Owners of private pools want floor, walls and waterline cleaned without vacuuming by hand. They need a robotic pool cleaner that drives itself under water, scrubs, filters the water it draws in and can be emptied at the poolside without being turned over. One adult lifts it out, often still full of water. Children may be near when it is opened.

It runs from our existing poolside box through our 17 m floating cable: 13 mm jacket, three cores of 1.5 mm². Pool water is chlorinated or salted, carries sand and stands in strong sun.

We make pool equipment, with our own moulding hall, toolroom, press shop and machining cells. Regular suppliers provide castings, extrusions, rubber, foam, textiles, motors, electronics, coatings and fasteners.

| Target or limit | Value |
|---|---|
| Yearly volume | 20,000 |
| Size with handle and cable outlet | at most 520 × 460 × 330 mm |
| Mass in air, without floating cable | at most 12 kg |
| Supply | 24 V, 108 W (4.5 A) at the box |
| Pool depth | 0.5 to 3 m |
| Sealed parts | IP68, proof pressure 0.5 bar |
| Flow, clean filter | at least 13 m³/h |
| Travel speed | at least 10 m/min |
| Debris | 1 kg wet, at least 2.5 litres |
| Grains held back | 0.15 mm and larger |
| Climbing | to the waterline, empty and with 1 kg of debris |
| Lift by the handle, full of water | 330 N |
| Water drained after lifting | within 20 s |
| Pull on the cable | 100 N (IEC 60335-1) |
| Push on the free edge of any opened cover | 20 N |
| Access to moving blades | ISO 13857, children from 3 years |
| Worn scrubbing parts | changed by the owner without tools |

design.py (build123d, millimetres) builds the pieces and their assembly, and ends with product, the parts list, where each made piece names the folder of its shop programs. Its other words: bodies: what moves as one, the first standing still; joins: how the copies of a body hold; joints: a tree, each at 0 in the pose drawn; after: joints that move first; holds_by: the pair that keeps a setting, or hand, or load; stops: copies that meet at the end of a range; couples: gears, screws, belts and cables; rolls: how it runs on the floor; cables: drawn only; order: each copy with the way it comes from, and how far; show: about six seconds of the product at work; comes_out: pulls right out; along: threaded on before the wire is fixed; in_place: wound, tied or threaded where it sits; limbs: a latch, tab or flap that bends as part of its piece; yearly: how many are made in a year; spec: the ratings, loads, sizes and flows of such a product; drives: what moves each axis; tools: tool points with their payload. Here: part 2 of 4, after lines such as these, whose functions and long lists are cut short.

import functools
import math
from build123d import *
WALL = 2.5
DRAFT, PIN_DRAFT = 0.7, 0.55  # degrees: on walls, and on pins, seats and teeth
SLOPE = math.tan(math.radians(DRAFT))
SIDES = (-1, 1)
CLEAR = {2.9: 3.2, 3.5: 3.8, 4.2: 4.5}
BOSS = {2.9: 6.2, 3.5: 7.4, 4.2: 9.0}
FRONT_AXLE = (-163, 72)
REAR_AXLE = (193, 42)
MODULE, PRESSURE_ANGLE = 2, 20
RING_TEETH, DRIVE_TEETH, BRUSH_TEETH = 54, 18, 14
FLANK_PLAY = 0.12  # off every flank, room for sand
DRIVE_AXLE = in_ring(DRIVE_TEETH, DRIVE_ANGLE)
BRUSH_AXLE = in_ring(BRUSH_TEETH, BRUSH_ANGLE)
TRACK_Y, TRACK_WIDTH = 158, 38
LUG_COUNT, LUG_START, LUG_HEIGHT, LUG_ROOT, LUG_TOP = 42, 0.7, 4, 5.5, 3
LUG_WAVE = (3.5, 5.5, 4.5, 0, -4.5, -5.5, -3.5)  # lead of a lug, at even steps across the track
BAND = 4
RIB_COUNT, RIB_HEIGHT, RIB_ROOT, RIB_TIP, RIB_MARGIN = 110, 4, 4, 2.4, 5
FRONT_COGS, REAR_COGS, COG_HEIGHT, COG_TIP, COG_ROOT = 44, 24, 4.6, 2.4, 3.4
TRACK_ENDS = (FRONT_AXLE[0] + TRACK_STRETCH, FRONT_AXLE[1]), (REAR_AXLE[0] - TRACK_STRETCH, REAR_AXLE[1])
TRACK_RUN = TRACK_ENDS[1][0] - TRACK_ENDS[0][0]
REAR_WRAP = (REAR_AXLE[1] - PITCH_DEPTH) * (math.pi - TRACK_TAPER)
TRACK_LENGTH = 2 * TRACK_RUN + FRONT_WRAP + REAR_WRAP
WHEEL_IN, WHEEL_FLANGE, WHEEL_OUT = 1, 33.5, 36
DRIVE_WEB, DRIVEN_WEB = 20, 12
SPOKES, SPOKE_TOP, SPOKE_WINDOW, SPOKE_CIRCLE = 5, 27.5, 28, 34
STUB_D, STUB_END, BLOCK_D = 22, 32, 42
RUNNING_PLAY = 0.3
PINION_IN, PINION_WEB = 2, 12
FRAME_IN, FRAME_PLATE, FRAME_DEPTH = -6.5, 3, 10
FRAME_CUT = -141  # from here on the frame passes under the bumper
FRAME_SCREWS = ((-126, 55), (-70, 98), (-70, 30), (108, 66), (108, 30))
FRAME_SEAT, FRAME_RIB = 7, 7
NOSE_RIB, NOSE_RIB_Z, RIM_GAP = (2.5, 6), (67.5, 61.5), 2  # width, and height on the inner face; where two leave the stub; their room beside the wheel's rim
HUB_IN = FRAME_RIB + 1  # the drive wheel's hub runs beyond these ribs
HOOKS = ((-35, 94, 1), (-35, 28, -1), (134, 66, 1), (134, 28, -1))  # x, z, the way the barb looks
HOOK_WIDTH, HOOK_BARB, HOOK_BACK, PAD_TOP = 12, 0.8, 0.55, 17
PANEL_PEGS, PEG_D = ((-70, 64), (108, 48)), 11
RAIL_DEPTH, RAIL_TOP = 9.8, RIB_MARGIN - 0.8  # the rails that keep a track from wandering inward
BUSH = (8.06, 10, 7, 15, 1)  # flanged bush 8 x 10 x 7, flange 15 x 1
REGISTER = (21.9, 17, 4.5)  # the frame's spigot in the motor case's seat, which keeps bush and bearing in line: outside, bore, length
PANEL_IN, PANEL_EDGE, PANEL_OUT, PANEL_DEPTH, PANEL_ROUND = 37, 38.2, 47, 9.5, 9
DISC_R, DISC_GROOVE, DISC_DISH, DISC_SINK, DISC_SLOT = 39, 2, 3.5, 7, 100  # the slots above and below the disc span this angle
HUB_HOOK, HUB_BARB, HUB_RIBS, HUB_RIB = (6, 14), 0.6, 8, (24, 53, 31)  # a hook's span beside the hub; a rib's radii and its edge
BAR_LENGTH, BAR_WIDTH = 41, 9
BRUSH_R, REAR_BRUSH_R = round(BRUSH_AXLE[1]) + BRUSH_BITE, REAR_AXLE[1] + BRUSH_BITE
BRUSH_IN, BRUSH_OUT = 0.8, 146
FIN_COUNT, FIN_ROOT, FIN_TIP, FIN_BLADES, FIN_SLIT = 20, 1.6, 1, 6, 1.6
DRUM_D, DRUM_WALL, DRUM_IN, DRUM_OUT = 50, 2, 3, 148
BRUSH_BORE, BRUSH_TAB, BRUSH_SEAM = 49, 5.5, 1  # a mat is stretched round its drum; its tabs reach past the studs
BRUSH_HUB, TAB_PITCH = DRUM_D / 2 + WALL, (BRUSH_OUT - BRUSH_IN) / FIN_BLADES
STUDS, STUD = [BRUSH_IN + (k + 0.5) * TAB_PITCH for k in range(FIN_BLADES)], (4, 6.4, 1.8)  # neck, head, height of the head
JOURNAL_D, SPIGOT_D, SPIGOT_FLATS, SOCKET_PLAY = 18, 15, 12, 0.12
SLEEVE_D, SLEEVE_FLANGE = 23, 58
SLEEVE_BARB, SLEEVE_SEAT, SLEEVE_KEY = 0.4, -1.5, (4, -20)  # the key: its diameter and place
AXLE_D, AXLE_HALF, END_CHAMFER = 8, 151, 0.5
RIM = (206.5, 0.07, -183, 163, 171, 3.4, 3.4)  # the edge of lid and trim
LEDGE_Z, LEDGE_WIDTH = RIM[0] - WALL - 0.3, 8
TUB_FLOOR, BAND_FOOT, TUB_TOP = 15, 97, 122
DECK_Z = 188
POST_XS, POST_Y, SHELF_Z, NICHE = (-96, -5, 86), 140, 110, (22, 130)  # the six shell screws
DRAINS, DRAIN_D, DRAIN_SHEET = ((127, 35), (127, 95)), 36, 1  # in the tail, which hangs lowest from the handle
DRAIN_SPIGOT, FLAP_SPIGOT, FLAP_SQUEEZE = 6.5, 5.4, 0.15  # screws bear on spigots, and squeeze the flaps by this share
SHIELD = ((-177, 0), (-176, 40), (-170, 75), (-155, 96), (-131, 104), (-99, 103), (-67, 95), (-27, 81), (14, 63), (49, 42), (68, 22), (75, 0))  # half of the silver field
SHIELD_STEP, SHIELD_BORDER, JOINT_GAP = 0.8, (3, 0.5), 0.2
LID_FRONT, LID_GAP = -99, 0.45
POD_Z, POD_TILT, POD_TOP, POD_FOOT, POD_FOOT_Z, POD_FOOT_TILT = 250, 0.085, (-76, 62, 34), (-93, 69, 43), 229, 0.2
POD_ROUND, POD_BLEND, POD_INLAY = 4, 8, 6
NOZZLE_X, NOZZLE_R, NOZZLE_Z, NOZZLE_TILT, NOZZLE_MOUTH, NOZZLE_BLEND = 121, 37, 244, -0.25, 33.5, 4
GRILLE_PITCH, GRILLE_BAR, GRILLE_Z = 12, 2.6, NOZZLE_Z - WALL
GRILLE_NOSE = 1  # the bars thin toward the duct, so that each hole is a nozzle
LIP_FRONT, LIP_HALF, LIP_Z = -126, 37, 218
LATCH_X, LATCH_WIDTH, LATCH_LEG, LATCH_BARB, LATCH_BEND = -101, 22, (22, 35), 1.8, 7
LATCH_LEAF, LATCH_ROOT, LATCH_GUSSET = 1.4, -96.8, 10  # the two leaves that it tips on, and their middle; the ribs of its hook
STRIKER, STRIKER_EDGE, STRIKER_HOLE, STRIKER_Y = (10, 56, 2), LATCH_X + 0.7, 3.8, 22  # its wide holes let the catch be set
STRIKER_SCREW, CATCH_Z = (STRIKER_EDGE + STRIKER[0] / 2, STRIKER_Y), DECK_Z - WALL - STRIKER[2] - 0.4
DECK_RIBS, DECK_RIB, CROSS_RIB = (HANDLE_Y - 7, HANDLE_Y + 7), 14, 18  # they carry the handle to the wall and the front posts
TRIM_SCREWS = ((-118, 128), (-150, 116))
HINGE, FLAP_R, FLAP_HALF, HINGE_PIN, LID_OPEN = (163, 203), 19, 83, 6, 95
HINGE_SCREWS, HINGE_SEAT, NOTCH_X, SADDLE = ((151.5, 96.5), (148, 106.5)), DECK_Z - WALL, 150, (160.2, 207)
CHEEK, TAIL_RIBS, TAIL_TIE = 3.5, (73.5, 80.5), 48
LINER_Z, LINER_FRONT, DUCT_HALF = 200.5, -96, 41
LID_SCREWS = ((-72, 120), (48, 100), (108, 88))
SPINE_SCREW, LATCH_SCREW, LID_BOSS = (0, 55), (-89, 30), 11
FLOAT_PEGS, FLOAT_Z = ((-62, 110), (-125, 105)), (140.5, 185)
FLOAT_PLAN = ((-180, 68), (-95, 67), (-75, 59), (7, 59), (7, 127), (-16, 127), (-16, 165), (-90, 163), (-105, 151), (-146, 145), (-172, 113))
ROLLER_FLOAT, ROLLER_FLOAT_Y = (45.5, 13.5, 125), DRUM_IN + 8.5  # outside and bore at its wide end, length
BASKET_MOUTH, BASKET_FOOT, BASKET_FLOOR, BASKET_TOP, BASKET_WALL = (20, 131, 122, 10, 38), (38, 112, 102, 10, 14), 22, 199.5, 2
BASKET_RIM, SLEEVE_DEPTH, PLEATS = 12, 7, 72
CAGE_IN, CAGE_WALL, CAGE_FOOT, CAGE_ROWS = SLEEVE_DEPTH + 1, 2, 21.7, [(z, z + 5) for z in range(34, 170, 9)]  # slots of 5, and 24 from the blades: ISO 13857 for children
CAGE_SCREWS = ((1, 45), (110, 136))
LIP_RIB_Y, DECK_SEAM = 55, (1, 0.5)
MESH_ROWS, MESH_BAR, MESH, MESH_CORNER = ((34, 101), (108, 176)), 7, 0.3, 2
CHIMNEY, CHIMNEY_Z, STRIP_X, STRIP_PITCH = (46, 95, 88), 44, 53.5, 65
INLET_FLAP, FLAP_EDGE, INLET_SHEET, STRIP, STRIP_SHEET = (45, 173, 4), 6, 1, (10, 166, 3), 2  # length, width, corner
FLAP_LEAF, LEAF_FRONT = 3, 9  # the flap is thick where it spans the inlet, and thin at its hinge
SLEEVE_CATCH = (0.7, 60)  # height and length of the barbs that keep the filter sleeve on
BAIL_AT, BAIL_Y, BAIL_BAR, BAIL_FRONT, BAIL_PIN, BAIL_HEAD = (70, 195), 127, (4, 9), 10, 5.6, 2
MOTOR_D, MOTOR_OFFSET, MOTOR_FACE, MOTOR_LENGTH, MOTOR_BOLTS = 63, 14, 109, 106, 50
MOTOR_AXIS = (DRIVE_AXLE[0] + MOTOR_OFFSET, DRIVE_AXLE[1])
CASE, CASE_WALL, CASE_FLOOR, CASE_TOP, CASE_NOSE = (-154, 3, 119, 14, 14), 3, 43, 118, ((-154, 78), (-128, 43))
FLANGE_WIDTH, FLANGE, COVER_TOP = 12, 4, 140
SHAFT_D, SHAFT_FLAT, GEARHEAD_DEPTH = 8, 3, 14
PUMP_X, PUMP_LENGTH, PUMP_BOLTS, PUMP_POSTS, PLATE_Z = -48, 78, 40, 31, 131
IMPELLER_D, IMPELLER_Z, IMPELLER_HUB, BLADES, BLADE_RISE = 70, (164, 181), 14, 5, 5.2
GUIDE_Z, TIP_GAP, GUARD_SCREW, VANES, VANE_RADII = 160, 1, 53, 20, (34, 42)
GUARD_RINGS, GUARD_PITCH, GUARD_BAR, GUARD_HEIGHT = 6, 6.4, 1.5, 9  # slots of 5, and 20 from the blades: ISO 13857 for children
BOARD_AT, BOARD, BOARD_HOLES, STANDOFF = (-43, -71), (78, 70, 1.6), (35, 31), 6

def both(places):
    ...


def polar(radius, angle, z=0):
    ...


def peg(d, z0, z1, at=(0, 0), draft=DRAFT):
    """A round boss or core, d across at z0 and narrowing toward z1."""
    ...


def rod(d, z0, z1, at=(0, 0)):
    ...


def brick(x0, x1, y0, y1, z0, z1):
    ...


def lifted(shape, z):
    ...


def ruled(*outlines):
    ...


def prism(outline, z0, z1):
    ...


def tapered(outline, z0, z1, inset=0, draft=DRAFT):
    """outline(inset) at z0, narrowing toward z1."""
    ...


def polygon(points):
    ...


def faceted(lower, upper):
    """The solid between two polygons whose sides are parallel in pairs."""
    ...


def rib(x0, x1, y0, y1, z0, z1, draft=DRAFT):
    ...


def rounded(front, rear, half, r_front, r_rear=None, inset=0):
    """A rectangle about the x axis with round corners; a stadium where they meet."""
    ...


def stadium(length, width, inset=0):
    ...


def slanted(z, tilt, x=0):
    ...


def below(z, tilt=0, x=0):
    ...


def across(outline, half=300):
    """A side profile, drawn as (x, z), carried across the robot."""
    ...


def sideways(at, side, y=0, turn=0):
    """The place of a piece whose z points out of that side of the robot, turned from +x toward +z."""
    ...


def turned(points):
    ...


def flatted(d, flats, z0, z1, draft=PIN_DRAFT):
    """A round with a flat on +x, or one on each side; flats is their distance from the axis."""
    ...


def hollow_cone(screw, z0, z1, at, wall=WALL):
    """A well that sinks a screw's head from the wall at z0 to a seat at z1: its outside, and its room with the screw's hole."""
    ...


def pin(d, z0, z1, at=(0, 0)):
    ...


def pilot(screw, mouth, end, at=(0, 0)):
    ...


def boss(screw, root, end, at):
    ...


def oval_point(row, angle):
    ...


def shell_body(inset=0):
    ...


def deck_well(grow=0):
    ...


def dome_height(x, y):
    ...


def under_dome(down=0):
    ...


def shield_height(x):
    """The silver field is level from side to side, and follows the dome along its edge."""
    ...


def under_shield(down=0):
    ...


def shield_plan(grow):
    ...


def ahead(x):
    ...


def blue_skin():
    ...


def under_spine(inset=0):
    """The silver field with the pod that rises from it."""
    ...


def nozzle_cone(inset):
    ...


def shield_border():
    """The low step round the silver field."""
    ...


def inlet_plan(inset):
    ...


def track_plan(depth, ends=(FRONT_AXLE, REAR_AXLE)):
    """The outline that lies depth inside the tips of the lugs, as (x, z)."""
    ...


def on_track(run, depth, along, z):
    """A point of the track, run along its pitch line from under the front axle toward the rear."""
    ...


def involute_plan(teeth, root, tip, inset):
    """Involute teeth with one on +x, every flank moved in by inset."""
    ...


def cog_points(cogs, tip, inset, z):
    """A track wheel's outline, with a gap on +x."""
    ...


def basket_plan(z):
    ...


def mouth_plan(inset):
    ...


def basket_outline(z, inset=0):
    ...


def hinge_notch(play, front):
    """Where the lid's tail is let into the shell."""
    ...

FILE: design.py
# ---------------------------------------------------------------- lid

def lid_seats():
    """Where the liner's wells meet the bosses of lid and spine."""
    seats = [(at, round(dome_height(*at) - WALL - LID_BOSS)) for at in both(LID_SCREWS)]
    return seats, [(at, round(shield_height(at[0]) - WALL - LID_BOSS)) for at in both([SPINE_SCREW])]


def make_lid():
    with BuildPart() as lid:
        add(blue_skin() - ahead(LID_FRONT + LID_GAP))
        add(rod(2 * NOZZLE_MOUTH, 200, 270, (NOZZLE_X, 0)), mode=Mode.SUBTRACT)
        for at, seat in lid_seats()[0]:
            add(boss(3.5, seat + 20, seat, at) & under_dome(1))
            add(pilot(3.5, seat, seat + LID_BOSS, at), mode=Mode.SUBTRACT)
    return lid.part


def make_spine():
    seats = lid_seats()[1] + [(at, LINER_Z + WALL + LATCH_LEAF) for at in both([LATCH_SCREW])]
    with BuildPart() as spine:
        add(shield_plan(-JOINT_GAP) & under_spine())
        add([under_spine(WALL), ahead(LID_FRONT + LID_GAP), shield_border()], mode=Mode.SUBTRACT)
        with BuildSketch(slanted(POD_Z, POD_TILT)):
            add(Face(rounded(*POD_TOP, POD_TOP[2], inset=POD_INLAY)))
            add(Face(rounded(*POD_TOP, POD_TOP[2], inset=POD_INLAY + 1.2)), mode=Mode.SUBTRACT)
        extrude(amount=-0.6, mode=Mode.SUBTRACT)
        for at, seat in seats:
            add(boss(3.5, seat + 20, seat, at) & under_shield(1))
            add(pilot(3.5, seat, shield_height(at[0]) - WALL, at), mode=Mode.SUBTRACT)
    return spine.part


def make_outlet_grille():
    """Built upright, as it stands in the nozzle."""
    def hexagon(x, y, bar, z):
        corners = [Vector(x, y) + polar((GRILLE_PITCH - bar) / math.sqrt(3), math.radians(30 + 60 * k)) for k in range(6)]
        return [(at.X, at.Y, z + NOZZLE_TILT * at.X) for at in corners]
    places = [(GRILLE_PITCH * (i + j / 2), GRILLE_PITCH * j * math.sqrt(0.75)) for i in range(-4, 5) for j in range(-3, 4)]
    holes = [faceted(hexagon(*at, GRILLE_NOSE, -WALL - 0.01), hexagon(*at, GRILLE_BAR, 0.01)) for at in places if math.hypot(*at) < 2.7 * GRILLE_PITCH]
    with BuildPart() as grille:
        add(nozzle_cone(WALL + 0.15).moved(Pos(-NOZZLE_X, 0, -GRILLE_Z)) & below(0, NOZZLE_TILT) - below(-WALL, NOZZLE_TILT))
        add([hole & rod(2 * NOZZLE_MOUTH - 3, -20, 20) for hole in holes], mode=Mode.SUBTRACT)
    return grille.part


def liner_wells():
    return [hollow_cone(3.5, LINER_Z, seat, at) for at, seat in sum(lid_seats(), [])]


def duct_plan(inset):
    return rounded(PUMP_X - DUCT_HALF, 260, DUCT_HALF, DUCT_HALF, inset=inset)


def liner_plan():
    """The plate follows the ledge, and runs out into the tail."""
    row = (0, 0, RIM[2] + LEDGE_WIDTH + 2, RIM[3] - LEDGE_WIDTH - 5, RIM[4] - LEDGE_WIDTH - 2, *RIM[5:])
    flank = [Vector(LINER_FRONT, 138), Vector(-60, 154), *(oval_point(row, math.radians(a)) for a in (95, 80, 65, 55, 45, 37, 30))]
    tail = [Vector(flank[-1].X, FLAP_HALF - 1), *(oval_point(RIM, math.radians(a)) - Vector(LEDGE_WIDTH - 0.8, 0, 0) for a in (24, 16, 8))]
    tail = [Vector(p.X, p.Y) for p in tail]
    half = [Edge.make_spline(flank), *Wire.make_polygon([flank[-1], *tail, (RIM[3] - LEDGE_WIDTH + 0.8, 0)], close=False).edges(), Edge.make_line(flank[0], (LINER_FRONT, 0))]
    return Wire(half + [edge.mirror(Plane.XZ) for edge in half])


def shut(x, z):
    """Where a point of the open lid lies once the lid is shut."""
    return Vector(*HINGE) + Vector(x - HINGE[0], z - HINGE[1]).rotate(Axis.Z, LID_OPEN)


def liner_tail():
    """The part of the shell's rim that swings with the lid. Its cheeks and gussets end in lugs that meet the shell's stop wall."""
    x, z = HINGE
    profile = across(polygon([(140, LINER_Z), (x - 10, LINER_Z), (x - 6, z - 6), (x, z - 7.5), shut(NOTCH_X, z - 10.5), shut(NOTCH_X, z - 25), (190, 230), (140, 230)]))
    tail = hinge_notch(0, 140) & shell_body() & profile
    gussets = [rib(130, 200, side * TAIL_RIBS[0] - 1.8, side * TAIL_RIBS[0] + 1.8, 220, 180) for side in SIDES]
    hollow = (rib(135, 195, CHEEK - 0.4 - FLAP_HALF, FLAP_HALF - CHEEK + 0.4, 170, 240) & shell_body(WALL)) - gussets
    return tail - (hollow - deck_well(WALL)) - deck_well()


def tail_ribs():
    """They carry the stop's leverage forward, and over to the duct."""
    ribs = [rib(TAIL_TIE - 1.3, 160, side * y - 1.5, side * y + 1.5, LINER_Z + 1, 250, PIN_DRAFT) for y in TAIL_RIBS for side in SIDES]
    ribs += [rib(TAIL_TIE - 1.3, TAIL_TIE + 1.3, side * (DUCT_HALF + 1.5), side * TAIL_RIBS[1], LINER_Z + 1, 250, PIN_DRAFT) for side in SIDES]
    room = under_dome(WALL + 0.6) & deck_well(1)
    return [solid & room for solid in ribs]


def make_liner():
    top, collar, grille = LINER_Z + WALL, IMPELLER_D / 2 + 2.5, GRILLE_Z - WALL
    duct = tapered(duct_plan, top, 255, -2.6) - tapered(duct_plan, top, 255, 0, -DRAFT) & ahead(RIM[3] - LEDGE_WIDTH + 0.5)
    posts = [(NOZZLE_X + at.X, at.Y) for at in (polar(NOZZLE_MOUTH - 0.8, math.radians(a)) for a in (60, 120, 240, 300))]
    with BuildPart() as liner:
        add(prism(liner_plan(), LINER_Z, top))
        add([duct & under_dome(WALL + 0.3) - ahead(SHIELD[-3][0] - 4), duct & under_shield(WALL + 0.3) & ahead(SHIELD[-3][0] - 4)])
        add([peg(4.4, top, 255, at) & below(grille, NOZZLE_TILT, NOZZLE_X) for at in posts])
        add(peg(2 * (collar + WALL), LINER_Z, DECK_Z + WALL, (PUMP_X, 0)))
        add(tapered(mouth_plan, LINER_Z, BASKET_TOP - 4, BASKET_WALL + 0.5, 5) - tapered(mouth_plan, LINER_Z, BASKET_TOP - 4, BASKET_WALL + 2.6, -1))
        add([rib(x, x + way * 10, y - 0.8, y + 0.8, LINER_Z, BASKET_TOP - 3.5) for x, way in ((BASKET_MOUTH[0] + 3.8, 1), (BASKET_MOUTH[1] - 3.8, -1)) for y in (-LIP_RIB_Y, LIP_RIB_Y)])
        add([outside for outside, _ in liner_wells()] + tail_ribs())
        add([room for _, rooms in liner_wells() for room in rooms] + [peg(2 * collar + 0.3, DECK_Z, top, (PUMP_X, 0))], mode=Mode.SUBTRACT)
        add([rod(CLEAR[3.5], LINER_Z, top, at) for at in both([LATCH_SCREW])], mode=Mode.SUBTRACT)
        add(liner_tail())
        add([rod(HINGE_PIN + RUNNING_PLAY, FLAP_HALF - CHEEK - 0.3, FLAP_HALF).moved(sideways(HINGE, side)) for side in SIDES], mode=Mode.SUBTRACT)
    return liner.part


def latch_strip(y, width, outline):
    """A side profile that hangs under the lip, narrowing downward."""
    return across(polygon(outline)) & rib(LATCH_X - 20, LATCH_X + 40, y - width / 2, y + width / 2, LIP_Z, CATCH_Z - 7)


def make_latch():
    """A stiff paddle on two leaves: 7 N under its lip swing the ribbed hook off the striker, friction and all; pulled harder, it backs onto the spine.
    The barb lies under the leaves, so a push under the lid does not free it."""
    tab, back, root, barb = LINER_Z + WALL, LATCH_X + 1.1, LIP_Z - 1, STRIKER_EDGE + LATCH_BARB
    hook = [(LATCH_X - 2.4, root), (LATCH_X - 0.4, root), (LATCH_X, CATCH_Z), (barb, CATCH_Z), (barb - 0.02, CATCH_Z - 0.8), (LATCH_X - 0.4, CATCH_Z - 6), (LATCH_X - 1.5, CATCH_Z - 6)]
    leg = [(back - 3.3, root), (back - 1.3, root), (back - 1.05, tab + LATCH_LEAF), (LATCH_SCREW[0] + 4.5, tab + LATCH_LEAF), (LATCH_SCREW[0] + 4.5, tab), (back - 3.05, tab)]
    gusset = [(LATCH_X - LATCH_GUSSET, root), (LATCH_X - 1.5, root), (LATCH_X - 1.2, DECK_Z - 2), (LATCH_X - 2.2, DECK_Z - 2)]
    with BuildPart() as latch:
        with BuildSketch(Plane.XY.offset(LIP_Z)):
            add(Face(rounded(LIP_FRONT, LATCH_X + 30, LIP_HALF, 20)))
            with Locations((LATCH_X - 0.4, 0)):
                Rectangle(60, 100, align=(Align.MIN, Align.CENTER), mode=Mode.SUBTRACT)
        extrude(amount=-3)
        fillet(latch.faces().sort_by(Axis.Z)[-1].edges().filter_by(lambda e: e.center().X < LATCH_X - 1), 1.5)
        add([latch_strip(0, LATCH_WIDTH, hook), *(latch_strip(side * sum(LATCH_LEG) / 2, LATCH_LEG[1] - LATCH_LEG[0], leg) for side in SIDES)])
        add([latch_strip(side * (LATCH_WIDTH / 2 - 3), 2.2, gusset) for side in SIDES])
        add([rod(CLEAR[3.5], tab, tab + WALL, at) for at in both([LATCH_SCREW])] + [rod(2 * (DUCT_HALF + WALL + 0.6), tab, tab + WALL, (PUMP_X, 0))], mode=Mode.SUBTRACT)
    return latch.part


def hinge_plate():
    """The side view of a hinge block's plate below the pin, about the lid's axis."""
    foot = HINGE_SEAT - WALL - HINGE[1]
    return [(-10.7, foot), (3.8, foot), (3.55, 0), (-10.45, 0)]


def hinge_block(side):
    """Built about the lid's axis, at the edge of the notch. Its finger bears on the shell's saddle, and its foot takes two screws."""
    (front, foot), (rear, _), (top_rear, _), (top_front, _) = hinge_plate()
    screws, r = [(x - HINGE[0], side * (y - FLAP_HALF)) for x, y in HINGE_SCREWS], HINGE_PIN / 2
    finger, shoulder = SADDLE[0] - 0.2 - HINGE[0], SADDLE[1] - 0.4 - HINGE[1]
    head = polygon([(top_front, 0), (top_rear, 0), (3.4, 1), (1.2, 3.3), (finger, shoulder), (finger - 0.05, 8.3), (top_front + 0.1, 8.3)])
    sole = polygon([(x, side * y) for x, y in ((front, 0.85), (rear, 0.85), (rear, 4.6), (-11, 27.5), (-19, 27.5), (-19, 20), (front - 4.5, 9))])
    sections = ([(x, side * y, z) for x, y in ((x0, inner), (x1, inner), (x1, outer), (x0, outer))] for x0, x1, inner, outer, z in ((front, rear, 0.85, 4.6, foot), (top_front, top_rear, 0.6, 4.35, 0)))
    with BuildPart() as block:
        add([prism(sole, foot, foot + WALL), faceted(*sections), across(head) & rib(-20, 20, side * 0.6, side * 4.35, 0, 9)])
        add(turned([(0, 2), (r, 2), (r, -2.9), (r - 0.4, -3.3), (0, -3.3)]).moved(sideways((0, 0), side)))
        add([rod(CLEAR[3.5], foot, foot + WALL, at) for at in screws], mode=Mode.SUBTRACT)
    return block.part


def make_hinge_block_left():
    return hinge_block(-1)


def make_hinge_block_right():
    return hinge_block(1)


def make_impeller_cover():
    outer, half = IMPELLER_D / 2 + 1.8, GUARD_BAR / 2
    radii = [outer - k * GUARD_PITCH for k in range(GUARD_RINGS)]
    with BuildPart() as cover:
        with BuildSketch():
            Circle(outer + 7)
            SlotCenterToCenter(2 * GUARD_SCREW, 12, rotation=90)
            Circle(outer - 1, mode=Mode.SUBTRACT)
            with GridLocations(0, 2 * GUARD_SCREW, 1, 2):
                Circle(CLEAR[3.5] / 2, mode=Mode.SUBTRACT)
        extrude(amount=WALL)
        add([peg(2 * r, 0, GUARD_HEIGHT) - peg(2 * (r - GUARD_BAR), 0, GUARD_HEIGHT, draft=-DRAFT) for r in radii])
        add([rib(radii[-1] - half if k else half - radii[-1], outer - half, -half, half, 0, GUARD_HEIGHT).rotate(Axis.Z, k * 45) for k in range(8)])
    return cover.part


def float_pockets(side):
    """Room for the ribs under the deck."""
    top, x = FLOAT_Z[1] - FLOAT_Z[0], POST_XS[0]
    return [rib(-200, x + 3, side * 50, side * (DECK_RIBS[1] + 3), top, top - DECK_RIB - 0.5, 2), rib(x - 3, x + 3, side * 50, side * 200, top, top - CROSS_RIB - 0.5, 2)]


def float_block(side):
    height = FLOAT_Z[1] - FLOAT_Z[0]
    with BuildPart() as block:
        with BuildSketch() as plan:
            Polygon(*[(u, side * v) for u, v in FLOAT_PLAN][::side], align=None)
            fillet(plan.vertices(), 6)
        extrude(amount=height, dir=(0, 0, 1), taper=-1)
        add([peg(6.4, height, 12, (u, side * v)) for u, v in FLOAT_PEGS] + [peg(17.5, height, 0, (POST_XS[0], side * POST_Y))], mode=Mode.SUBTRACT)
        add(float_pockets(side) + [peg(9, height, height - 3, (u, side * v), 2) for u, v in TRIM_SCREWS], mode=Mode.SUBTRACT)
    return block.part


def make_float_left():
    return float_block(-1)


def make_float_right():
    return float_block(1)


def make_drain_flap():
    with BuildPart() as flap:
        with BuildSketch():
            Circle(DRAIN_D / 2)
            Circle(DRAIN_SPIGOT / 2 + 0.1, mode=Mode.SUBTRACT)
        extrude(amount=DRAIN_SHEET)
    return flap.part


# ---------------------------------------------------------------- running gear

def make_track():
    lugs, ribs, root, inside = [], [], LUG_HEIGHT + 1, LUG_HEIGHT + BAND
    for k in range(LUG_COUNT):
        sections = [Wire.make_polygon([on_track(TRACK_LENGTH * (k + LUG_START) / LUG_COUNT - lead, depth, along, TRACK_WIDTH * i / (len(LUG_WAVE) - 1))
                                       for depth, along in ((root, -LUG_ROOT / 2), (0, -LUG_TOP / 2), (0, LUG_TOP / 2), (root, LUG_ROOT / 2))]) for i, lead in enumerate(LUG_WAVE)]
        lugs.append(Solid.make_loft(sections))
    for k in range(RIB_COUNT):
        section = [on_track(TRACK_LENGTH * k / RIB_COUNT, depth, along, 0) for depth, along in ((inside - 0.5, -RIB_ROOT / 2), (inside + RIB_HEIGHT, -RIB_TIP / 2), (inside + RIB_HEIGHT, RIB_TIP / 2), (inside - 0.5, RIB_ROOT / 2))]
        ribs.append(prism(Wire.make_polygon(section), RIB_MARGIN, TRACK_WIDTH - RIB_MARGIN))
    with BuildPart() as track:
        with BuildSketch():
            add(Face(track_plan(LUG_HEIGHT, TRACK_ENDS)))
            add(Face(track_plan(inside, TRACK_ENDS)), mode=Mode.SUBTRACT)
        extrude(amount=TRACK_WIDTH, dir=(0, 0, 1))
        add(lugs + ribs)
    return track.part


def frame_pad(x, z, inset=0):
    return rib(x - 11 + inset, x + 11 - inset, z - 9 + inset, z + 9 - inset, FRAME_IN, PAD_TOP - inset, 2)


def frame_cup(at, inset=0):
    return peg(BOSS[4.2] + 2 * (WALL - inset) + 1, FRAME_IN, FRAME_SEAT + WALL - inset, at)


def beam(a, b, z0, z1, width=2.2):
    along = Vector(*b) - Vector(*a)
    return rib(0, along.length, -width / 2, width / 2, z0, z1).moved(Plane((*a, 0), x_dir=along, z_dir=(0, 0, 1)).location)


def nose_ribs():
    """They hold the stub square against the track's pull. They stand on both faces, so that they stay deep where the wheel's rim passes"""
    (near, upper, lower, *_), (width, height), (first, second) = FRAME_SCREWS, NOSE_RIB, ((FRONT_AXLE[0], z) for z in NOSE_RIB_Z)
    lines, back = ((first, (upper[0], first[1])), (second, near), (near, upper), (near, lower)), FRAME_IN - height
    inner, outer = MODULE * (RING_TEETH / 2 - 1) - RIM_GAP, FRONT_AXLE[1] - LUG_HEIGHT - BAND + RIM_GAP
    rim = turned([(inner + 1, 0), (outer - 1, 0), (outer, FRAME_RIB), (inner, FRAME_RIB)]).moved(Pos(*FRONT_AXLE))
    rooms = [peg(2 * BRUSH_R, FRAME_IN, back, BRUSH_AXLE, -45), *(peg(BOSS[4.2] + 1, FRAME_IN, back, at, -DRAFT) for at in (near, upper, lower))]
    outside = [beam(a, b, FRAME_IN + FRAME_PLATE, FRAME_RIB, width) - rim for a, b in lines]
    return outside + [peg(BOSS[4.2] + 2 * WALL + 1, FRAME_IN, back, near).fuse(*(beam(a, b, FRAME_IN, back, width) for a, b in lines)).cut(*rooms)]


def make_side_frame_left():
    face, sleeves, (near, upper, lower, tail_upper, tail_lower) = FRAME_IN + FRAME_PLATE, (BRUSH_AXLE, REAR_AXLE), FRAME_SCREWS
    outline = tapered(track_plan, 0, FRAME_IN, FRAME_DEPTH, 1)
    outline = outline.fillet(2, outline.faces().sort_by(Axis.Z)[0].edges())
    middles = [(x, z) for x, z, _ in HOOKS]
    ribs = [(upper, lower), (upper, middles[0]), (lower, middles[1]), (middles[0], tail_upper), (middles[1], tail_lower), (middles[0], (36, 29)), ((36, 29), tail_upper),
            (tail_upper, middles[2]), (tail_lower, middles[3]), (middles[2], middles[3])]
    spokes = [tuple(Vector(*FRONT_AXLE) + polar(FRONT_AXLE[1] - FRAME_DEPTH - 2, math.radians(a)))[:2] for a in (90, 135, 180, 285)]
    rails = ((23, TRACK_RUN - 18), (TRACK_RUN + REAR_WRAP + 18, TRACK_RUN + REAR_WRAP + 273))
    outer, bore, end = REGISTER[0] / 2, REGISTER[1] / 2, FRAME_IN - REGISTER[2]
    with BuildPart() as frame:
        add(outline)
        add(tapered(track_plan, 0, face, FRAME_DEPTH + WALL, 1), mode=Mode.SUBTRACT)
        add([beam(a, b, face, FRAME_RIB) for a, b in ribs])
        add([beam(FRONT_AXLE, to, face, 0) for to in (DRIVE_AXLE, BRUSH_AXLE, *spokes)] + nose_ribs())
        add([beam(a, b, face, 0) for a, b in ((DRIVE_AXLE, upper), (middles[2], REAR_AXLE), (middles[3], REAR_AXLE))])
        add([beam(*(tuple(on_track(run, RAIL_DEPTH, 0, 0))[:2] for run in span), 0, RAIL_TOP) for span in rails])
        add([frame_cup(at) for at in FRAME_SCREWS] + [frame_pad(*at) for at in middles] + [peg(SLEEVE_D + 5, face, 0, at) for at in sleeves])
        add([peg(BUSH[3] + 0.5, face, 0, DRIVE_AXLE)] + [peg(PEG_D + 5, face, PAD_TOP, at) for at in PANEL_PEGS])
        add(turned([(bore, FRAME_IN), (outer, FRAME_IN), (outer - 0.04, end + 0.7), (outer - 0.6, end), (bore + 0.1, end)]).moved(Pos(*DRIVE_AXLE)))
        add([peg(STUB_D + 3.5, face, HUB_IN - 0.4, FRONT_AXLE), peg(STUB_D, 0, STUB_END, FRONT_AXLE)])
        add(peg(STUB_D - 4.4, STUB_END, face, FRONT_AXLE), mode=Mode.SUBTRACT)
        add(boss(4.2, face, STUB_END, FRONT_AXLE))
        add([frame_cup(at, WALL) for at in FRAME_SCREWS] + [frame_pad(*at, WALL) for at in middles] + [pilot(4.2, STUB_END, face, FRONT_AXLE)], mode=Mode.SUBTRACT)
        add([peg(PEG_D + 0.5, PAD_TOP, face, at) for at in PANEL_PEGS] + [rod(SLEEVE_D + 1.6, SLEEVE_SEAT, 1, at) for at in sleeves], mode=Mode.SUBTRACT)
        with BuildSketch(Plane.XY.offset(FRAME_IN)):
            with Locations(*sleeves):
                Circle(SLEEVE_D / 2)
                with Locations((SLEEVE_KEY[1], 0)):
                    Circle((SLEEVE_KEY[0] + RUNNING_PLAY) / 2)
            with Locations(DRIVE_AXLE):
                Circle(BUSH[1] / 2)
            with Locations(*FRAME_SCREWS):
                Circle(CLEAR[4.2] / 2)
            with Locations(*[(x, z - way * 1.7) for x, z, way in HOOKS]):
                Rectangle(HOOK_WIDTH + 0.4, 3.4)
            Polygon((FRAME_CUT, TUB_TOP - 0.6), (0, TUB_TOP - 0.6), (0, 150), (FRAME_CUT - 20, 150), align=None)
        extrude(amount=PAD_TOP - FRAME_IN, mode=Mode.SUBTRACT)
    return frame.part


def make_side_frame_right():
    with BuildPart() as frame:
        add(mirror(make_side_frame_left(), Plane.XZ, mode=Mode.PRIVATE))
    return frame.part


def hub_dish(inset=0):
    """The hollow in a side panel, with the crowned disc in it."""
    top, flat, foot = PANEL_OUT - inset, BAR_LENGTH / 2 + 2, DISC_R + DISC_GROOVE + inset * 0.6
    crown = Edge.make_tangent_arc((flat, 0, top - DISC_DISH), (1, 0, 0), (DISC_R - DISC_GROOVE - inset * 0.2, 0, top - DISC_SINK))
    wall = [crown @ 1, (foot, 0, top - DISC_SINK), (foot + 4, 0, top + 1), (0, 0, top + 1), (0, 0, top - DISC_DISH), crown @ 0]
    return Solid.revolve(Face(Wire([crown, *Wire.make_polygon(wall, close=False).edges()])), 360, Axis.Z).moved(Pos(*FRONT_AXLE))


def panel_body(inset=0):
    body = tapered(track_plan, PANEL_IN, PANEL_OUT - inset, PANEL_DEPTH + inset, 3)
    return body.fillet(PANEL_ROUND - inset, body.faces().sort_by(Axis.Z)[-1].edges()) - hub_dish(inset)


def disc_slots():
    inner, outer, floor = DISC_R - DISC_GROOVE / 2, DISC_R + DISC_GROOVE / 2, PANEL_OUT - DISC_SINK - WALL
    slot = Solid.revolve(Face(polygon([(inner, 0, floor), (outer, 0, floor), (outer, 0, PANEL_OUT), (inner, 0, PANEL_OUT)])), DISC_SLOT, Axis.Z)
    return [slot.rotate(Axis.Z, way * 90 - DISC_SLOT / 2).moved(Pos(*FRONT_AXLE)) for way in SIDES]


def hub_hooks():
    """They snap over the rim of the fixing block, while two ribs bear on its face"""
    rim, under, root = BLOCK_D / 2, STUB_END, PANEL_OUT - DISC_DISH - 1
    hook = turned([(rim - 0.9, root), (rim + 1.6, root), (rim + 1.35, under - 3.4), (rim + 0.3, under - 3.4), (rim - HUB_BARB, under - 1.3), (rim - HUB_BARB, under - 0.7),
                   (rim + 0.15, under + 0.05), (rim + 0.15, under + 1.8), (rim - 0.75, under + 4.4)])
    return [(hook & rib(way * HUB_HOOK[0], way * HUB_HOOK[1], 0, way * BLOCK_D, root, under - 4)).moved(Pos(*FRONT_AXLE)) for way in SIDES]


def hub_ribs():
    """They carry the panel's nose from the hub"""
    (inner, outer, edge), top = HUB_RIB, PANEL_OUT - 1
    ribs = [rib(inner, outer, -0.9, 0.9, top, edge).rotate(Axis.Z, 360 * k / HUB_RIBS) for k in range(HUB_RIBS)]
    ribs += [rib(-0.85, 0.85, way * BAR_WIDTH, way * (inner + 1), top, STUB_END + WALL + 0.1) for way in SIDES]
    return [solid.moved(Pos(*FRONT_AXLE)) - hub_dish(1) for solid in ribs]


def make_side_panel_left():
    """Two pegs locate it; the backs of its six barbs slope, so that it can be prised off from the tail to change the track."""
    root, under = PANEL_OUT - WALL + 0.5, PAD_TOP - WALL - 0.1
    hook = [(-1.7, root), (1.6, root), (1.1, PAD_TOP), (0, PAD_TOP), (0, under), (HOOK_BARB, under - HOOK_BACK), (HOOK_BARB - 0.02, under - 1.2), (-0.4, under - 4), (-1.3, under - 4)]
    with BuildPart() as panel:
        add(panel_body() - panel_body(WALL) - (below(PANEL_EDGE) - rod(2 * HUB_RIB[1], 0, PANEL_OUT, FRONT_AXLE)))
        add(hub_ribs() + hub_hooks())
        with BuildSketch(Plane.XY.offset(PANEL_OUT - DISC_SINK)):
            with Locations(FRONT_AXLE):
                Circle(DISC_R + DISC_GROOVE / 2)
                Circle(DISC_R - DISC_GROOVE / 2, mode=Mode.SUBTRACT)
        extrude(amount=-0.9, mode=Mode.SUBTRACT)
        add([prism(stadium(BAR_LENGTH, BAR_WIDTH).moved(Pos(*FRONT_AXLE)), PANEL_IN, PANEL_OUT), *disc_slots()], mode=Mode.SUBTRACT)
        for x, z, way in HOOKS:
            arm = prism(polygon([(way * u, v) for u, v in hook]), -HOOK_WIDTH, HOOK_WIDTH).moved(Plane.YZ.location)
            add((arm & rib(-HOOK_WIDTH / 2 - 0.35, HOOK_WIDTH / 2 + 0.35, -9, 9, root, 0)).moved(Pos(x, z)))
        for x, z in PANEL_PEGS:
            add([peg(PEG_D + 2 * (root - PAD_TOP) * SLOPE, root, PAD_TOP - 6, (x, z)), rib(x - 8, x + 8, z - 0.9, z + 0.9, root, PAD_TOP + 0.1, PIN_DRAFT)])
            add(peg(PEG_D - 3.2, PAD_TOP - 6, root - 0.5, (x, z), PIN_DRAFT), mode=Mode.SUBTRACT)
    return panel.part


def make_side_panel_right():
    with BuildPart() as panel:
        add(mirror(make_side_panel_left(), Plane.XZ, mode=Mode.PRIVATE))
    return panel.part


def make_hub_bar():
    with BuildPart() as bar:
        with BuildSketch():
            SlotOverall(BAR_LENGTH - 0.2, BAR_WIDTH - 0.2)
        extrude(amount=WALL + 1.2)
        fillet(bar.faces().sort_by(Axis.Z)[-1].edges(), 1)
        with BuildSketch():
            SlotOverall(BAR_LENGTH + 3, BAR_WIDTH + 3)
        extrude(amount=-1.2)
        with BuildSketch(Plane.XY.offset(-1.2)):
            SlotOverall(BAR_LENGTH - 4, BAR_WIDTH - 4)
        extrude(amount=WALL + 0.4, taper=3, mode=Mode.SUBTRACT)
    return bar.part


def cogged(cogs, tip):
    """A track wheel's cogs and its guide flange, as one solid."""
    return faceted(cog_points(cogs, tip, 0.3, WHEEL_IN), cog_points(cogs, tip, 0, WHEEL_FLANGE)) + rod(2 * tip + 0.1, WHEEL_FLANGE, WHEEL_OUT)


def make_drive_wheel():
    tip, pitch, web = FRONT_AXLE[1] - LUG_HEIGHT - BAND - 0.1, MODULE * RING_TEETH / 2, DRIVE_WEB + 3
    rim = tip - COG_HEIGHT - 2.8
    with BuildPart() as wheel:
        add(cogged(FRONT_COGS, tip))
        add(tapered(lambda i: involute_plan(RING_TEETH, pitch - 0.65 * MODULE, pitch + 1.15 * MODULE, i), DRIVE_WEB, 0, -FLANK_PLAY / 4, -PIN_DRAFT), mode=Mode.SUBTRACT)
        add(peg(2 * rim, WHEEL_OUT, web), mode=Mode.SUBTRACT)
        add([peg(STUB_D + 5.6, DRIVE_WEB, HUB_IN), peg(STUB_D + 5.6, web, STUB_END - 0.4)])
        add([rib(STUB_D / 2 + 1, rim + 0.5, -1, 1, web, SPOKE_TOP).rotate(Axis.Z, 360 * (k + 0.5) / SPOKES) for k in range(SPOKES)])
        add(peg(STUB_D + RUNNING_PLAY, 0, WHEEL_OUT), mode=Mode.SUBTRACT)
        with BuildSketch(Plane.XY.offset(DRIVE_WEB)):
            with PolarLocations(SPOKE_CIRCLE, SPOKES):
                Circle(SPOKE_WINDOW / 2)
        extrude(amount=3, mode=Mode.SUBTRACT)
    return wheel.part


def make_fixing_block():
    with BuildPart() as block:
        with BuildSketch(Plane.XZ):
            Polygon((CLEAR[4.2] / 2, 0), (6.5, 0), (6.7, -3), (8.3, -3), (STUB_D / 2 - 2.35, 0), (BLOCK_D / 2, 0), (BLOCK_D / 2, 1.5), (BLOCK_D / 2 - 1, WALL), (CLEAR[4.2] / 2, WALL), align=None)
        revolve(axis=Axis.Z)
    return block.part


def spigot(play=0):
    """The drum's end with its two flats; with play, the socket that drives it."""
    return flatted(SPIGOT_D + play, [way * (SPIGOT_FLATS + play) / 2 for way in SIDES], WHEEL_IN, PINION_WEB)

def make_driven_wheel():
    tip, web = REAR_AXLE[1] - LUG_HEIGHT - BAND - 0.1, DRIVEN_WEB + WALL
    rim = tip - COG_HEIGHT - 2.7
    with BuildPart() as wheel:
        add(cogged(REAR_COGS, tip))
        add([peg(2 * rim, WHEEL_IN, DRIVEN_WEB), peg(2 * rim, WHEEL_OUT, web)], mode=Mode.SUBTRACT)
        add(peg(SPIGOT_D + 5, DRIVEN_WEB, WHEEL_IN))
        add([rib(SPIGOT_D / 2 + 1, rim + 0.5, -1, 1, DRIVEN_WEB, WHEEL_IN + 1).rotate(Axis.Z, 60 * k) for k in range(6)])
        add([spigot(SOCKET_PLAY), rod(CLEAR[4.2], 0, web)], mode=Mode.SUBTRACT)
        with BuildSketch(Plane.XY.offset(DRIVEN_WEB)):
            with PolarLocations(18.5, 6, 30):
                Circle(4)
        extrude(amount=3, mode=Mode.SUBTRACT)
    return wheel.part


def pinion(teeth):
    pitch = MODULE * teeth / 2
    return tapered(lambda i: involute_plan(teeth, pitch - 1.2 * MODULE, pitch + MODULE, i), PINION_IN, PINION_WEB + WALL, FLANK_PLAY, PIN_DRAFT)


def shaft_socket(mouth, floor, ways=(1,)):
    """A moulded bore with one flat or two, which fits its shaft at the floor."""
    play = 0.02 + (floor - mouth) * math.tan(math.radians(PIN_DRAFT))
    return flatted(SHAFT_D + 2 * play, [way * (SHAFT_FLAT + play) for way in ways], mouth, floor)


def make_drive_pinion():
    with BuildPart() as gear:
        add(pinion(DRIVE_TEETH))
        add(peg(MODULE * DRIVE_TEETH - 10, PINION_IN, PINION_WEB), mode=Mode.SUBTRACT)
        add(peg(SHAFT_D + 6, PINION_WEB, PINION_IN))
        add([rib(SHAFT_D / 2 + 1, MODULE * DRIVE_TEETH / 2 - 4.5, -0.9, 0.9, PINION_WEB, PINION_IN + 1).rotate(Axis.Z, 120 * k + 60) for k in range(3)])
        add([shaft_socket(PINION_IN, PINION_WEB, SIDES), rod(4.5, 0, PINION_WEB + WALL)], mode=Mode.SUBTRACT)
    return gear.part


def make_brush_pinion():
    with BuildPart() as gear:
        add(pinion(BRUSH_TEETH))
        add([rib(side * 7.9, side * 9.5, -3.5, 3.5, PINION_IN, PINION_WEB) for side in SIDES], mode=Mode.SUBTRACT)
        add([spigot(SOCKET_PLAY), rod(CLEAR[4.2], 0, PINION_WEB + WALL)], mode=Mode.SUBTRACT)
    return gear.part


def make_sleeve():
    """A slit clip bearing: its barb snaps through the side frame, and a key stops it turning."""
    bore, flange, seat, catch = (JOURNAL_D + RUNNING_PLAY) / 2, DRUM_OUT + 0.5 - TRACK_Y, SLEEVE_D / 2 - 0.05, SLEEVE_SEAT + 0.1
    with BuildPart() as sleeve:
        with BuildSketch(Plane.XZ):
            Polygon((bore + 0.6, flange), (SLEEVE_FLANGE / 2, flange), (SLEEVE_FLANGE / 2, FRAME_IN), (seat, FRAME_IN), (seat, catch), (SLEEVE_D / 2 + SLEEVE_BARB, catch),
                    (SLEEVE_D / 2 + SLEEVE_BARB, catch + 0.5), (SLEEVE_D / 2 - 0.4, 0.5), (bore - 0.1, 0.5), (bore, flange + 0.6), align=None)
        revolve(axis=Axis.Z)
        add(peg(SLEEVE_KEY[0], FRAME_IN, FRAME_IN + FRAME_PLATE, (SLEEVE_KEY[1], 0)))
        add([rib(-SLEEVE_D, SLEEVE_D, -0.9, 0.9, 0.5, FRAME_IN + 0.5).rotate(Axis.Z, 30 + 60 * k) for k in range(3)], mode=Mode.SUBTRACT)
    return sleeve.part


def drum_room():
    return pin(DRUM_D - 2 * DRUM_WALL, DRUM_IN, DRUM_OUT - 3)


def make_drum():
    shoulder, end, (neck, head, height), foot = TRACK_Y + WHEEL_IN, TRACK_Y + PINION_WEB, STUD, DRUM_D / 2 - 1
    stud = turned([(0, foot), (neck / 2, foot), (neck / 2, BRUSH_HUB), (head / 2, BRUSH_HUB), (head / 2, BRUSH_HUB + 0.7), (neck / 2 - 0.3, BRUSH_HUB + height), (0, BRUSH_HUB + height)])
    with BuildPart() as drum:
        with BuildSketch(Plane.XZ):
            Polygon((0, DRUM_IN), (DRUM_D / 2, DRUM_IN), (DRUM_D / 2, DRUM_OUT), (JOURNAL_D / 2, DRUM_OUT), (JOURNAL_D / 2 - 0.11, shoulder - 0.5), (JOURNAL_D / 2 - 0.6, shoulder), (0, shoulder), align=None)
        revolve(axis=Axis.Z)
        add(lifted(spigot(), TRACK_Y))
        chamfer(drum.faces().sort_by(Axis.Z)[-1].edges(), 0.6)
        add([stud.moved(Plane((0, 0, z), z_dir=(0, 1, 0)).location) for z in STUDS])
        add(drum_room(), mode=Mode.SUBTRACT)
        add(peg(AXLE_D + 5.5, DRUM_OUT - 3, DRUM_OUT - 11))
        add([pin(AXLE_D + RUNNING_PLAY + 0.2, DRUM_OUT - 11, AXLE_HALF + 0.6), pin(AXLE_D - 1, AXLE_HALF, shoulder - 1), pilot(4.2, end, shoulder - 1)], mode=Mode.SUBTRACT)
        add([rod(6, DRUM_OUT - 4, DRUM_OUT, (side * 16, 0)) for side in SIDES], mode=Mode.SUBTRACT)  # the drum floods
    return drum.part


def make_drum_cap():
    seat, bore, face, rim = DRUM_D / 2 - DRUM_WALL - 0.03, (AXLE_D + RUNNING_PLAY) / 2, 0.4, BRUSH_BORE / 2 - 0.2
    with BuildPart() as cap:
        with BuildSketch(Plane.XZ):
            Polygon((bore + 0.7, face), (rim, face), (rim, DRUM_IN), (seat, DRUM_IN), (seat - 0.08, DRUM_IN + 7), (seat - 0.6, DRUM_IN + 8), (seat - 2, DRUM_IN + 8), (seat - 2.2, DRUM_IN),
                    (bore + 2.4, DRUM_IN), (bore + 2.2, DRUM_IN + 8), (bore, DRUM_IN + 8), (bore + 0.11, face + 0.6), align=None)
        revolve(axis=Axis.Z)
        with BuildSketch():
            with PolarLocations(14, 4):
                Circle(3.5)
        extrude(amount=DRUM_IN, mode=Mode.SUBTRACT)
    return cap.part


def make_roller_float():
    """Shut in between a front drum and its cap, it offsets the weight of the motors in the nose."""
    outer, bore, length = ROLLER_FLOAT
    with BuildPart() as core:
        add(peg(outer, 0, length, draft=1) - peg(bore, 0, length, draft=1))
        fillet(core.faces().sort_by(Axis.Z)[-1].outer_wire().edges(), 3)
    return core.part


def brush_seam():
    """The zigzag at which a mat's ends meet, with a buttonhole in each tab."""
    half, low, high = BRUSH_SEAM / 2, BRUSH_BORE / 2 - 3, BRUSH_HUB + 1
    cuts = [brick(x - half, x + half, low, high, z - TAB_PITCH / 2 - half, z + TAB_PITCH / 2 + half) for k, z in enumerate(STUDS) for x in [BRUSH_TAB * (-1) ** k]]
    cuts += [brick(-BRUSH_TAB, BRUSH_TAB, low, high, z + TAB_PITCH / 2 - half, z + TAB_PITCH / 2 + half) for z in STUDS[:-1]]
    return cuts + [rod(STUD[0], low, high).moved(Plane((0, 0, z), z_dir=(0, 1, 0)).location) for z in STUDS]


def finned_brush(radius):
    """A mat, moulded curled, that wraps round its drum and buttons onto the studs: it is changed in place, without a tool. The seam takes the room of one fin."""
    blade = (BRUSH_OUT - BRUSH_IN + FIN_SLIT) / FIN_BLADES
    fin, blades = polygon([(BRUSH_HUB - 0.5, -FIN_ROOT / 2), (radius, -FIN_TIP / 2), (radius, FIN_TIP / 2), (BRUSH_HUB - 0.5, FIN_ROOT / 2)]), []
    for k in range(1, FIN_COUNT):
        starts = [BRUSH_IN + (i - k % 2 / 2) * blade for i in range(FIN_BLADES + k % 2)]
        blades += [prism(fin, max(z, BRUSH_IN), min(z + blade - FIN_SLIT, BRUSH_OUT)).rotate(Axis.Z, 90 + 360 * k / FIN_COUNT) for z in starts]
    with BuildPart() as brush:
        with BuildSketch(Plane.XY.offset(BRUSH_IN)):
            Circle(BRUSH_HUB)
            Circle(BRUSH_BORE / 2, mode=Mode.SUBTRACT)
        extrude(amount=BRUSH_OUT - BRUSH_IN)
        add(brush_seam(), mode=Mode.SUBTRACT)
        add(blades)
    return brush.part


def make_brush():
    return finned_brush(BRUSH_R)


def make_rear_brush():
    return finned_brush(REAR_BRUSH_R)


def make_roller_axle():
    with BuildPart() as axle:
        Cylinder(AXLE_D / 2, 2 * AXLE_HALF)
        chamfer(axle.edges().filter_by(GeomType.CIRCLE), END_CHAMFER)
    return axle.part


# ---------------------------------------------------------------- basket

def basket_body(inset=0):
    return ruled(basket_outline(BASKET_FLOOR + inset, inset), basket_outline(DECK_Z, inset), lifted(mouth_plan(inset - 0.15 if inset else 0.15), BASKET_TOP))


def chimney(inset=0):
    front, rear, half = CHIMNEY
    return tapered(lambda i: rounded(front, rear, half, 6, inset=i), BASKET_FLOOR, CHIMNEY_Z - inset, inset - 0.5, 1)


def basket_wall(name, inner=BASKET_WALL):
    """The plane of a wall's inner face, with z looking out, and the span of its flat at a height."""
    def flat(z):
        front, rear, half, r_front, r_rear = basket_plan(z)
        return {"front": (Vector(front + inner, half - r_front, z), Vector(front + inner, r_front - half, z)), "rear": (Vector(rear - inner, r_rear - half, z), Vector(rear - inner, half - r_rear, z)),
                "left": (Vector(front + r_front, inner - half, z), Vector(rear - r_rear, inner - half, z)), "right": (Vector(rear - r_rear, half - inner, z), Vector(front + r_front, half - inner, z))}[name]
    (a, b), (c, _) = flat(BASKET_FLOOR), flat(DECK_Z)
    return Plane((a + b) / 2, x_dir=b - a, z_dir=(b - a).cross(c - a)), flat


BASKET_WALLS = {"front": 4, "rear": 4, "left": 2, "right": 2}  # windows in a row


def basket_windows(name, inner=BASKET_WALL, rows=MESH_ROWS, start=-0.5):
    (plane, flat), columns, windows = basket_wall(name, inner), BASKET_WALLS[name], []
    for low, high in rows:
        for k in range(columns):
            corners = []
            for z, share, way in ((low, k, 1), (low, k + 1, -1), (high, k + 1, -1), (high, k, 1)):
                a, b = flat(z)
                corners.append(a + (b - a) * (share / columns) + plane.x_dir * way * MESH_BAR / 2 + Vector(plane.z_dir.X, plane.z_dir.Y) * start)
            windows.append(Solid.extrude(Face(polygon(corners)), Vector(plane.z_dir.X, plane.z_dir.Y, 0) * 4))
    return windows


STRIP_Z = CHIMNEY_Z + INLET_SHEET * (1 - FLAP_SQUEEZE)


def sleeve_catch(end, way):
    """A barb at the foot of the front or the rear wall, under the filter sleeve's soft rim."""
    top = BASKET_FLOOR + 1.9
    foot, tip = BASKET_FOOT[end], basket_plan(top)[end] + way * SLEEVE_CATCH[0]
    return across(polygon([(foot - way, BASKET_FLOOR), (foot + way * 0.2, BASKET_FLOOR), (tip, top - 0.6), (tip, top), (foot - way, top)]), SLEEVE_CATCH[1] / 2)


def make_basket():
    """Moulded over its four meshes, which lie flush in the walls."""
    eye, rim, strip = BAIL_BAR[1] / 2, DECK_Z + WALL, [(STRIP_X, k * STRIP_PITCH) for k in (-1, 0, 1)]
    with BuildPart() as basket:
        add(basket_body())
        add(prism(mouth_plan(-BASKET_RIM), DECK_Z, rim))
        add([(peg(eye * 2 - 1, BASKET_MOUTH[2] - 1, BAIL_Y - 0.3) + rib(3, eye + 1, -1.2, 1.2, BASKET_MOUTH[2] - 1, BAIL_Y - 0.3)).moved(sideways(BAIL_AT, side)) for side in SIDES])
        add([sleeve_catch(0, -1), sleeve_catch(1, 1)])
        add([basket_body(BASKET_WALL) - chimney(), chimney(BASKET_WALL)], mode=Mode.SUBTRACT)
        add([boss(2.9, CHIMNEY_Z - 1, CHIMNEY_Z - 10, at) for at in strip] + [peg(FLAP_SPIGOT, CHIMNEY_Z, STRIP_Z, at) for at in strip])
        add([pilot(2.9, STRIP_Z, CHIMNEY_Z - 8, at) for at in strip] + [prism(inlet_plan(0), BASKET_FLOOR, CHIMNEY_Z)], mode=Mode.SUBTRACT)
        add([pilot(2.9, BAIL_Y, BASKET_MOUTH[2] - 3).moved(sideways(BAIL_AT, side)) for side in SIDES], mode=Mode.SUBTRACT)
        add([window for name in BASKET_WALLS for window in basket_windows(name)], mode=Mode.SUBTRACT)
        add(basket_meshes(0.2), mode=Mode.SUBTRACT)
    return basket.part


def mesh_corners(name):
    plane, flat = basket_wall(name)
    (a, b), (d, c) = flat(MESH_ROWS[0][0] - 4), flat(MESH_ROWS[1][1] + 4)
    return [(local.X, local.Y) for local in map(plane.to_local_coords, (a, b, c, d))]


def mesh_panel(name):
    with BuildPart() as mesh:
        with BuildSketch() as cloth:
            Polygon(*mesh_corners(name), align=None)
            fillet(cloth.vertices(), MESH_CORNER)
        extrude(amount=MESH)
    return mesh.part


def basket_meshes(proud=0):
    """The four meshes in their places; proud thickens them inward."""
    outlines = {name: Face(polygon(mesh_corners(name))) for name in BASKET_WALLS}
    return [prism(face.fillet_2d(MESH_CORNER, face.vertices()).outer_wire(), -proud, MESH).moved(basket_wall(name)[0].location) for name, face in outlines.items()]


def make_front_mesh():
    return mesh_panel("front")


def make_rear_mesh():
    return mesh_panel("rear")


def make_side_mesh():
    return mesh_panel("left")


def bail_plan(inset):
    """The handle as it lies folded, about its pivot."""
    front, outer = BAIL_FRONT - BAIL_AT[0], BAIL_Y + BAIL_BAR[0]
    return rounded(front, 60, outer, 20, inset=inset)


def make_basket_handle():
    half, front = BAIL_BAR[1] / 2, BAIL_FRONT - BAIL_AT[0]
    with BuildPart() as bail:
        for way in SIDES:
            add(tapered(bail_plan, 0, way * half, 0, 1) - tapered(bail_plan, 0, way * half, BAIL_BAR[0], -1))
        add(rod(2 * half, -200, 200).moved(Plane.XZ.location) + brick(-100, 0, -200, 200, -half, half), mode=Mode.INTERSECT)
        add([prism(rounded(front - reach, front + 2, width, 4, 1), half - WALL, half) for reach, width in ((9, 20), (5, BAIL_Y - 19))])  # finger tab, and a flange that stiffens the bar
        add(rod(BAIL_PIN + RUNNING_PLAY, -200, 200).moved(Plane.XZ.location), mode=Mode.SUBTRACT)
    return bail.part


def make_pivot_pin():
    """A headed bush, which a screw clamps to the basket's eye."""
    bore, length = CLEAR[2.9] / 2, BAIL_BAR[0] + 2 * RUNNING_PLAY
    with BuildPart() as pivot:
        with BuildSketch(Plane.XZ):
            Polygon((bore - 0.05, -length), (BAIL_PIN / 2 - 0.06, -length), (BAIL_PIN / 2, 0), (4.2, 0), (4.2, BAIL_HEAD - 0.6), (3.6, BAIL_HEAD), (bore + 0.02, BAIL_HEAD), align=None)
        revolve(axis=Axis.Z)
    return pivot.part


def make_inlet_flap():
    with BuildPart() as flap:
        with BuildSketch():
            with Locations((-FLAP_EDGE, 0)):
                RectangleRounded(*INLET_FLAP, align=(Align.MIN, Align.CENTER))
            with GridLocations(0, STRIP_PITCH, 1, 3):
                Circle(FLAP_SPIGOT / 2 + 0.1, mode=Mode.SUBTRACT)
        extrude(amount=INLET_SHEET)
        add(tapered(lambda i: rounded(LEAF_FRONT, INLET_FLAP[0] - FLAP_EDGE - 1, INLET_FLAP[1] / 2 - 1, INLET_FLAP[2], inset=i), INLET_SHEET, FLAP_LEAF, 0, 15))
    return flap.part


def make_flap_strip():
    with BuildPart() as strip:
        with BuildSketch():
            RectangleRounded(*STRIP)
            with GridLocations(0, STRIP_PITCH, 1, 3):
                Circle(CLEAR[2.9] / 2, mode=Mode.SUBTRACT)
        extrude(amount=STRIP_SHEET)
    return strip.part


def make_filter_sleeve():
    """Bought: pleated paper between two soft rims."""
    low, high, rim = BASKET_FLOOR + 2, DECK_Z, 6

    def pleats(z, shift):
        inner, outer = basket_outline(z, -1.2 - shift).edges(), basket_outline(z, 1.4 - SLEEVE_DEPTH - shift).edges()
        counts = [max(2, round(PLEATS * e.length / sum(k.length for k in mouth_plan(0).edges()))) for e in mouth_plan(0).edges()]
        return polygon([edge @ ((k + j / 2) / n) for a, b, n in zip(inner, outer, counts) for k in range(n) for j, edge in enumerate((a, b))])
    paper = [ruled(pleats(low + rim, shift), pleats(high - rim, shift)) for shift in (0, 0.8)]
    with BuildPart() as sleeve:
        add(Solid(Shell([*(f for body in paper for f in body.faces().sort_by(Axis.Z)[1:-1]),
                         *(Face(paper[1].faces().sort_by(Axis.Z)[k].outer_wire(), [paper[0].faces().sort_by(Axis.Z)[k].outer_wire()]) for k in (0, -1))])))
        for z0, z1 in ((low, low + rim), (high - rim, high)):
            add(ruled(basket_outline(z0, -SLEEVE_DEPTH), basket_outline(z1, -SLEEVE_DEPTH)) - ruled(basket_outline(z0, 0.02), basket_outline(z1, 0.02)))
    return sleeve.part


def cage_body(inset=0):
    out = inset - CAGE_IN - CAGE_WALL
    return ruled(basket_outline(CAGE_FOOT + inset, out), basket_outline(DECK_Z - WALL, out))


def make_basket_well():
    """The cage under the deck that the basket drops into. Its bars back the sleeve's pleats and, with the basket out, keep fingers from the impeller. Its ledge carries the lower rim."""
    top, (_, rear, half, _, corner) = DECK_Z - WALL, BASKET_MOUTH
    with BuildPart() as well:
        add(cage_body())
        for x, y in both(CAGE_SCREWS):
            root = (BAIL_AT[0], y) if x < BASKET_MOUTH[0] else (rear - corner, math.copysign(half - corner, y))
            add([peg(10, top, top - WALL, (x, y)), beam((x, y), root, top, top - WALL, 9)])
        add([cage_body(CAGE_WALL), tapered(lambda i: basket_outline(BASKET_FLOOR, i).moved(Pos(0, 0, -BASKET_FLOOR)), CAGE_FOOT + CAGE_WALL, CAGE_FOOT, -2)], mode=Mode.SUBTRACT)
        add([rod(CLEAR[2.9], top - WALL, top, at) for at in both(CAGE_SCREWS)], mode=Mode.SUBTRACT)
        add([window for name in BASKET_WALLS for window in basket_windows(name, -CAGE_IN, CAGE_ROWS)], mode=Mode.SUBTRACT)
    return well.part


# ---------------------------------------------------------------- sealed motor unit

STANDOFFS = [(BOARD_AT[0] + i * BOARD_HOLES[0], BOARD_AT[1] + j * BOARD_HOLES[1]) for i in SIDES for j in SIDES]
PUMP_PLACES = [(PUMP_X + i * PUMP_POSTS, j * PUMP_POSTS) for i in SIDES for j in SIDES]
MOTOR_HOLES = [(MOTOR_AXIS[0] + polar(MOTOR_BOLTS / 2, a).X, MOTOR_AXIS[1] + polar(MOTOR_BOLTS / 2, a).Y) for a in (math.pi / 4 + k * math.pi / 2 for k in range(4))]
PUMP_HOLES = [(polar(PUMP_BOLTS / 2, k * math.pi / 2).X, polar(PUMP_BOLTS / 2, k * math.pi / 2).Y) for k in range(4)]


def flange_plan(inset):
    return rounded(CASE[0] - FLANGE_WIDTH, CASE[1] + FLANGE_WIDTH, CASE[2] + FLANGE_WIDTH, 22, inset=inset)
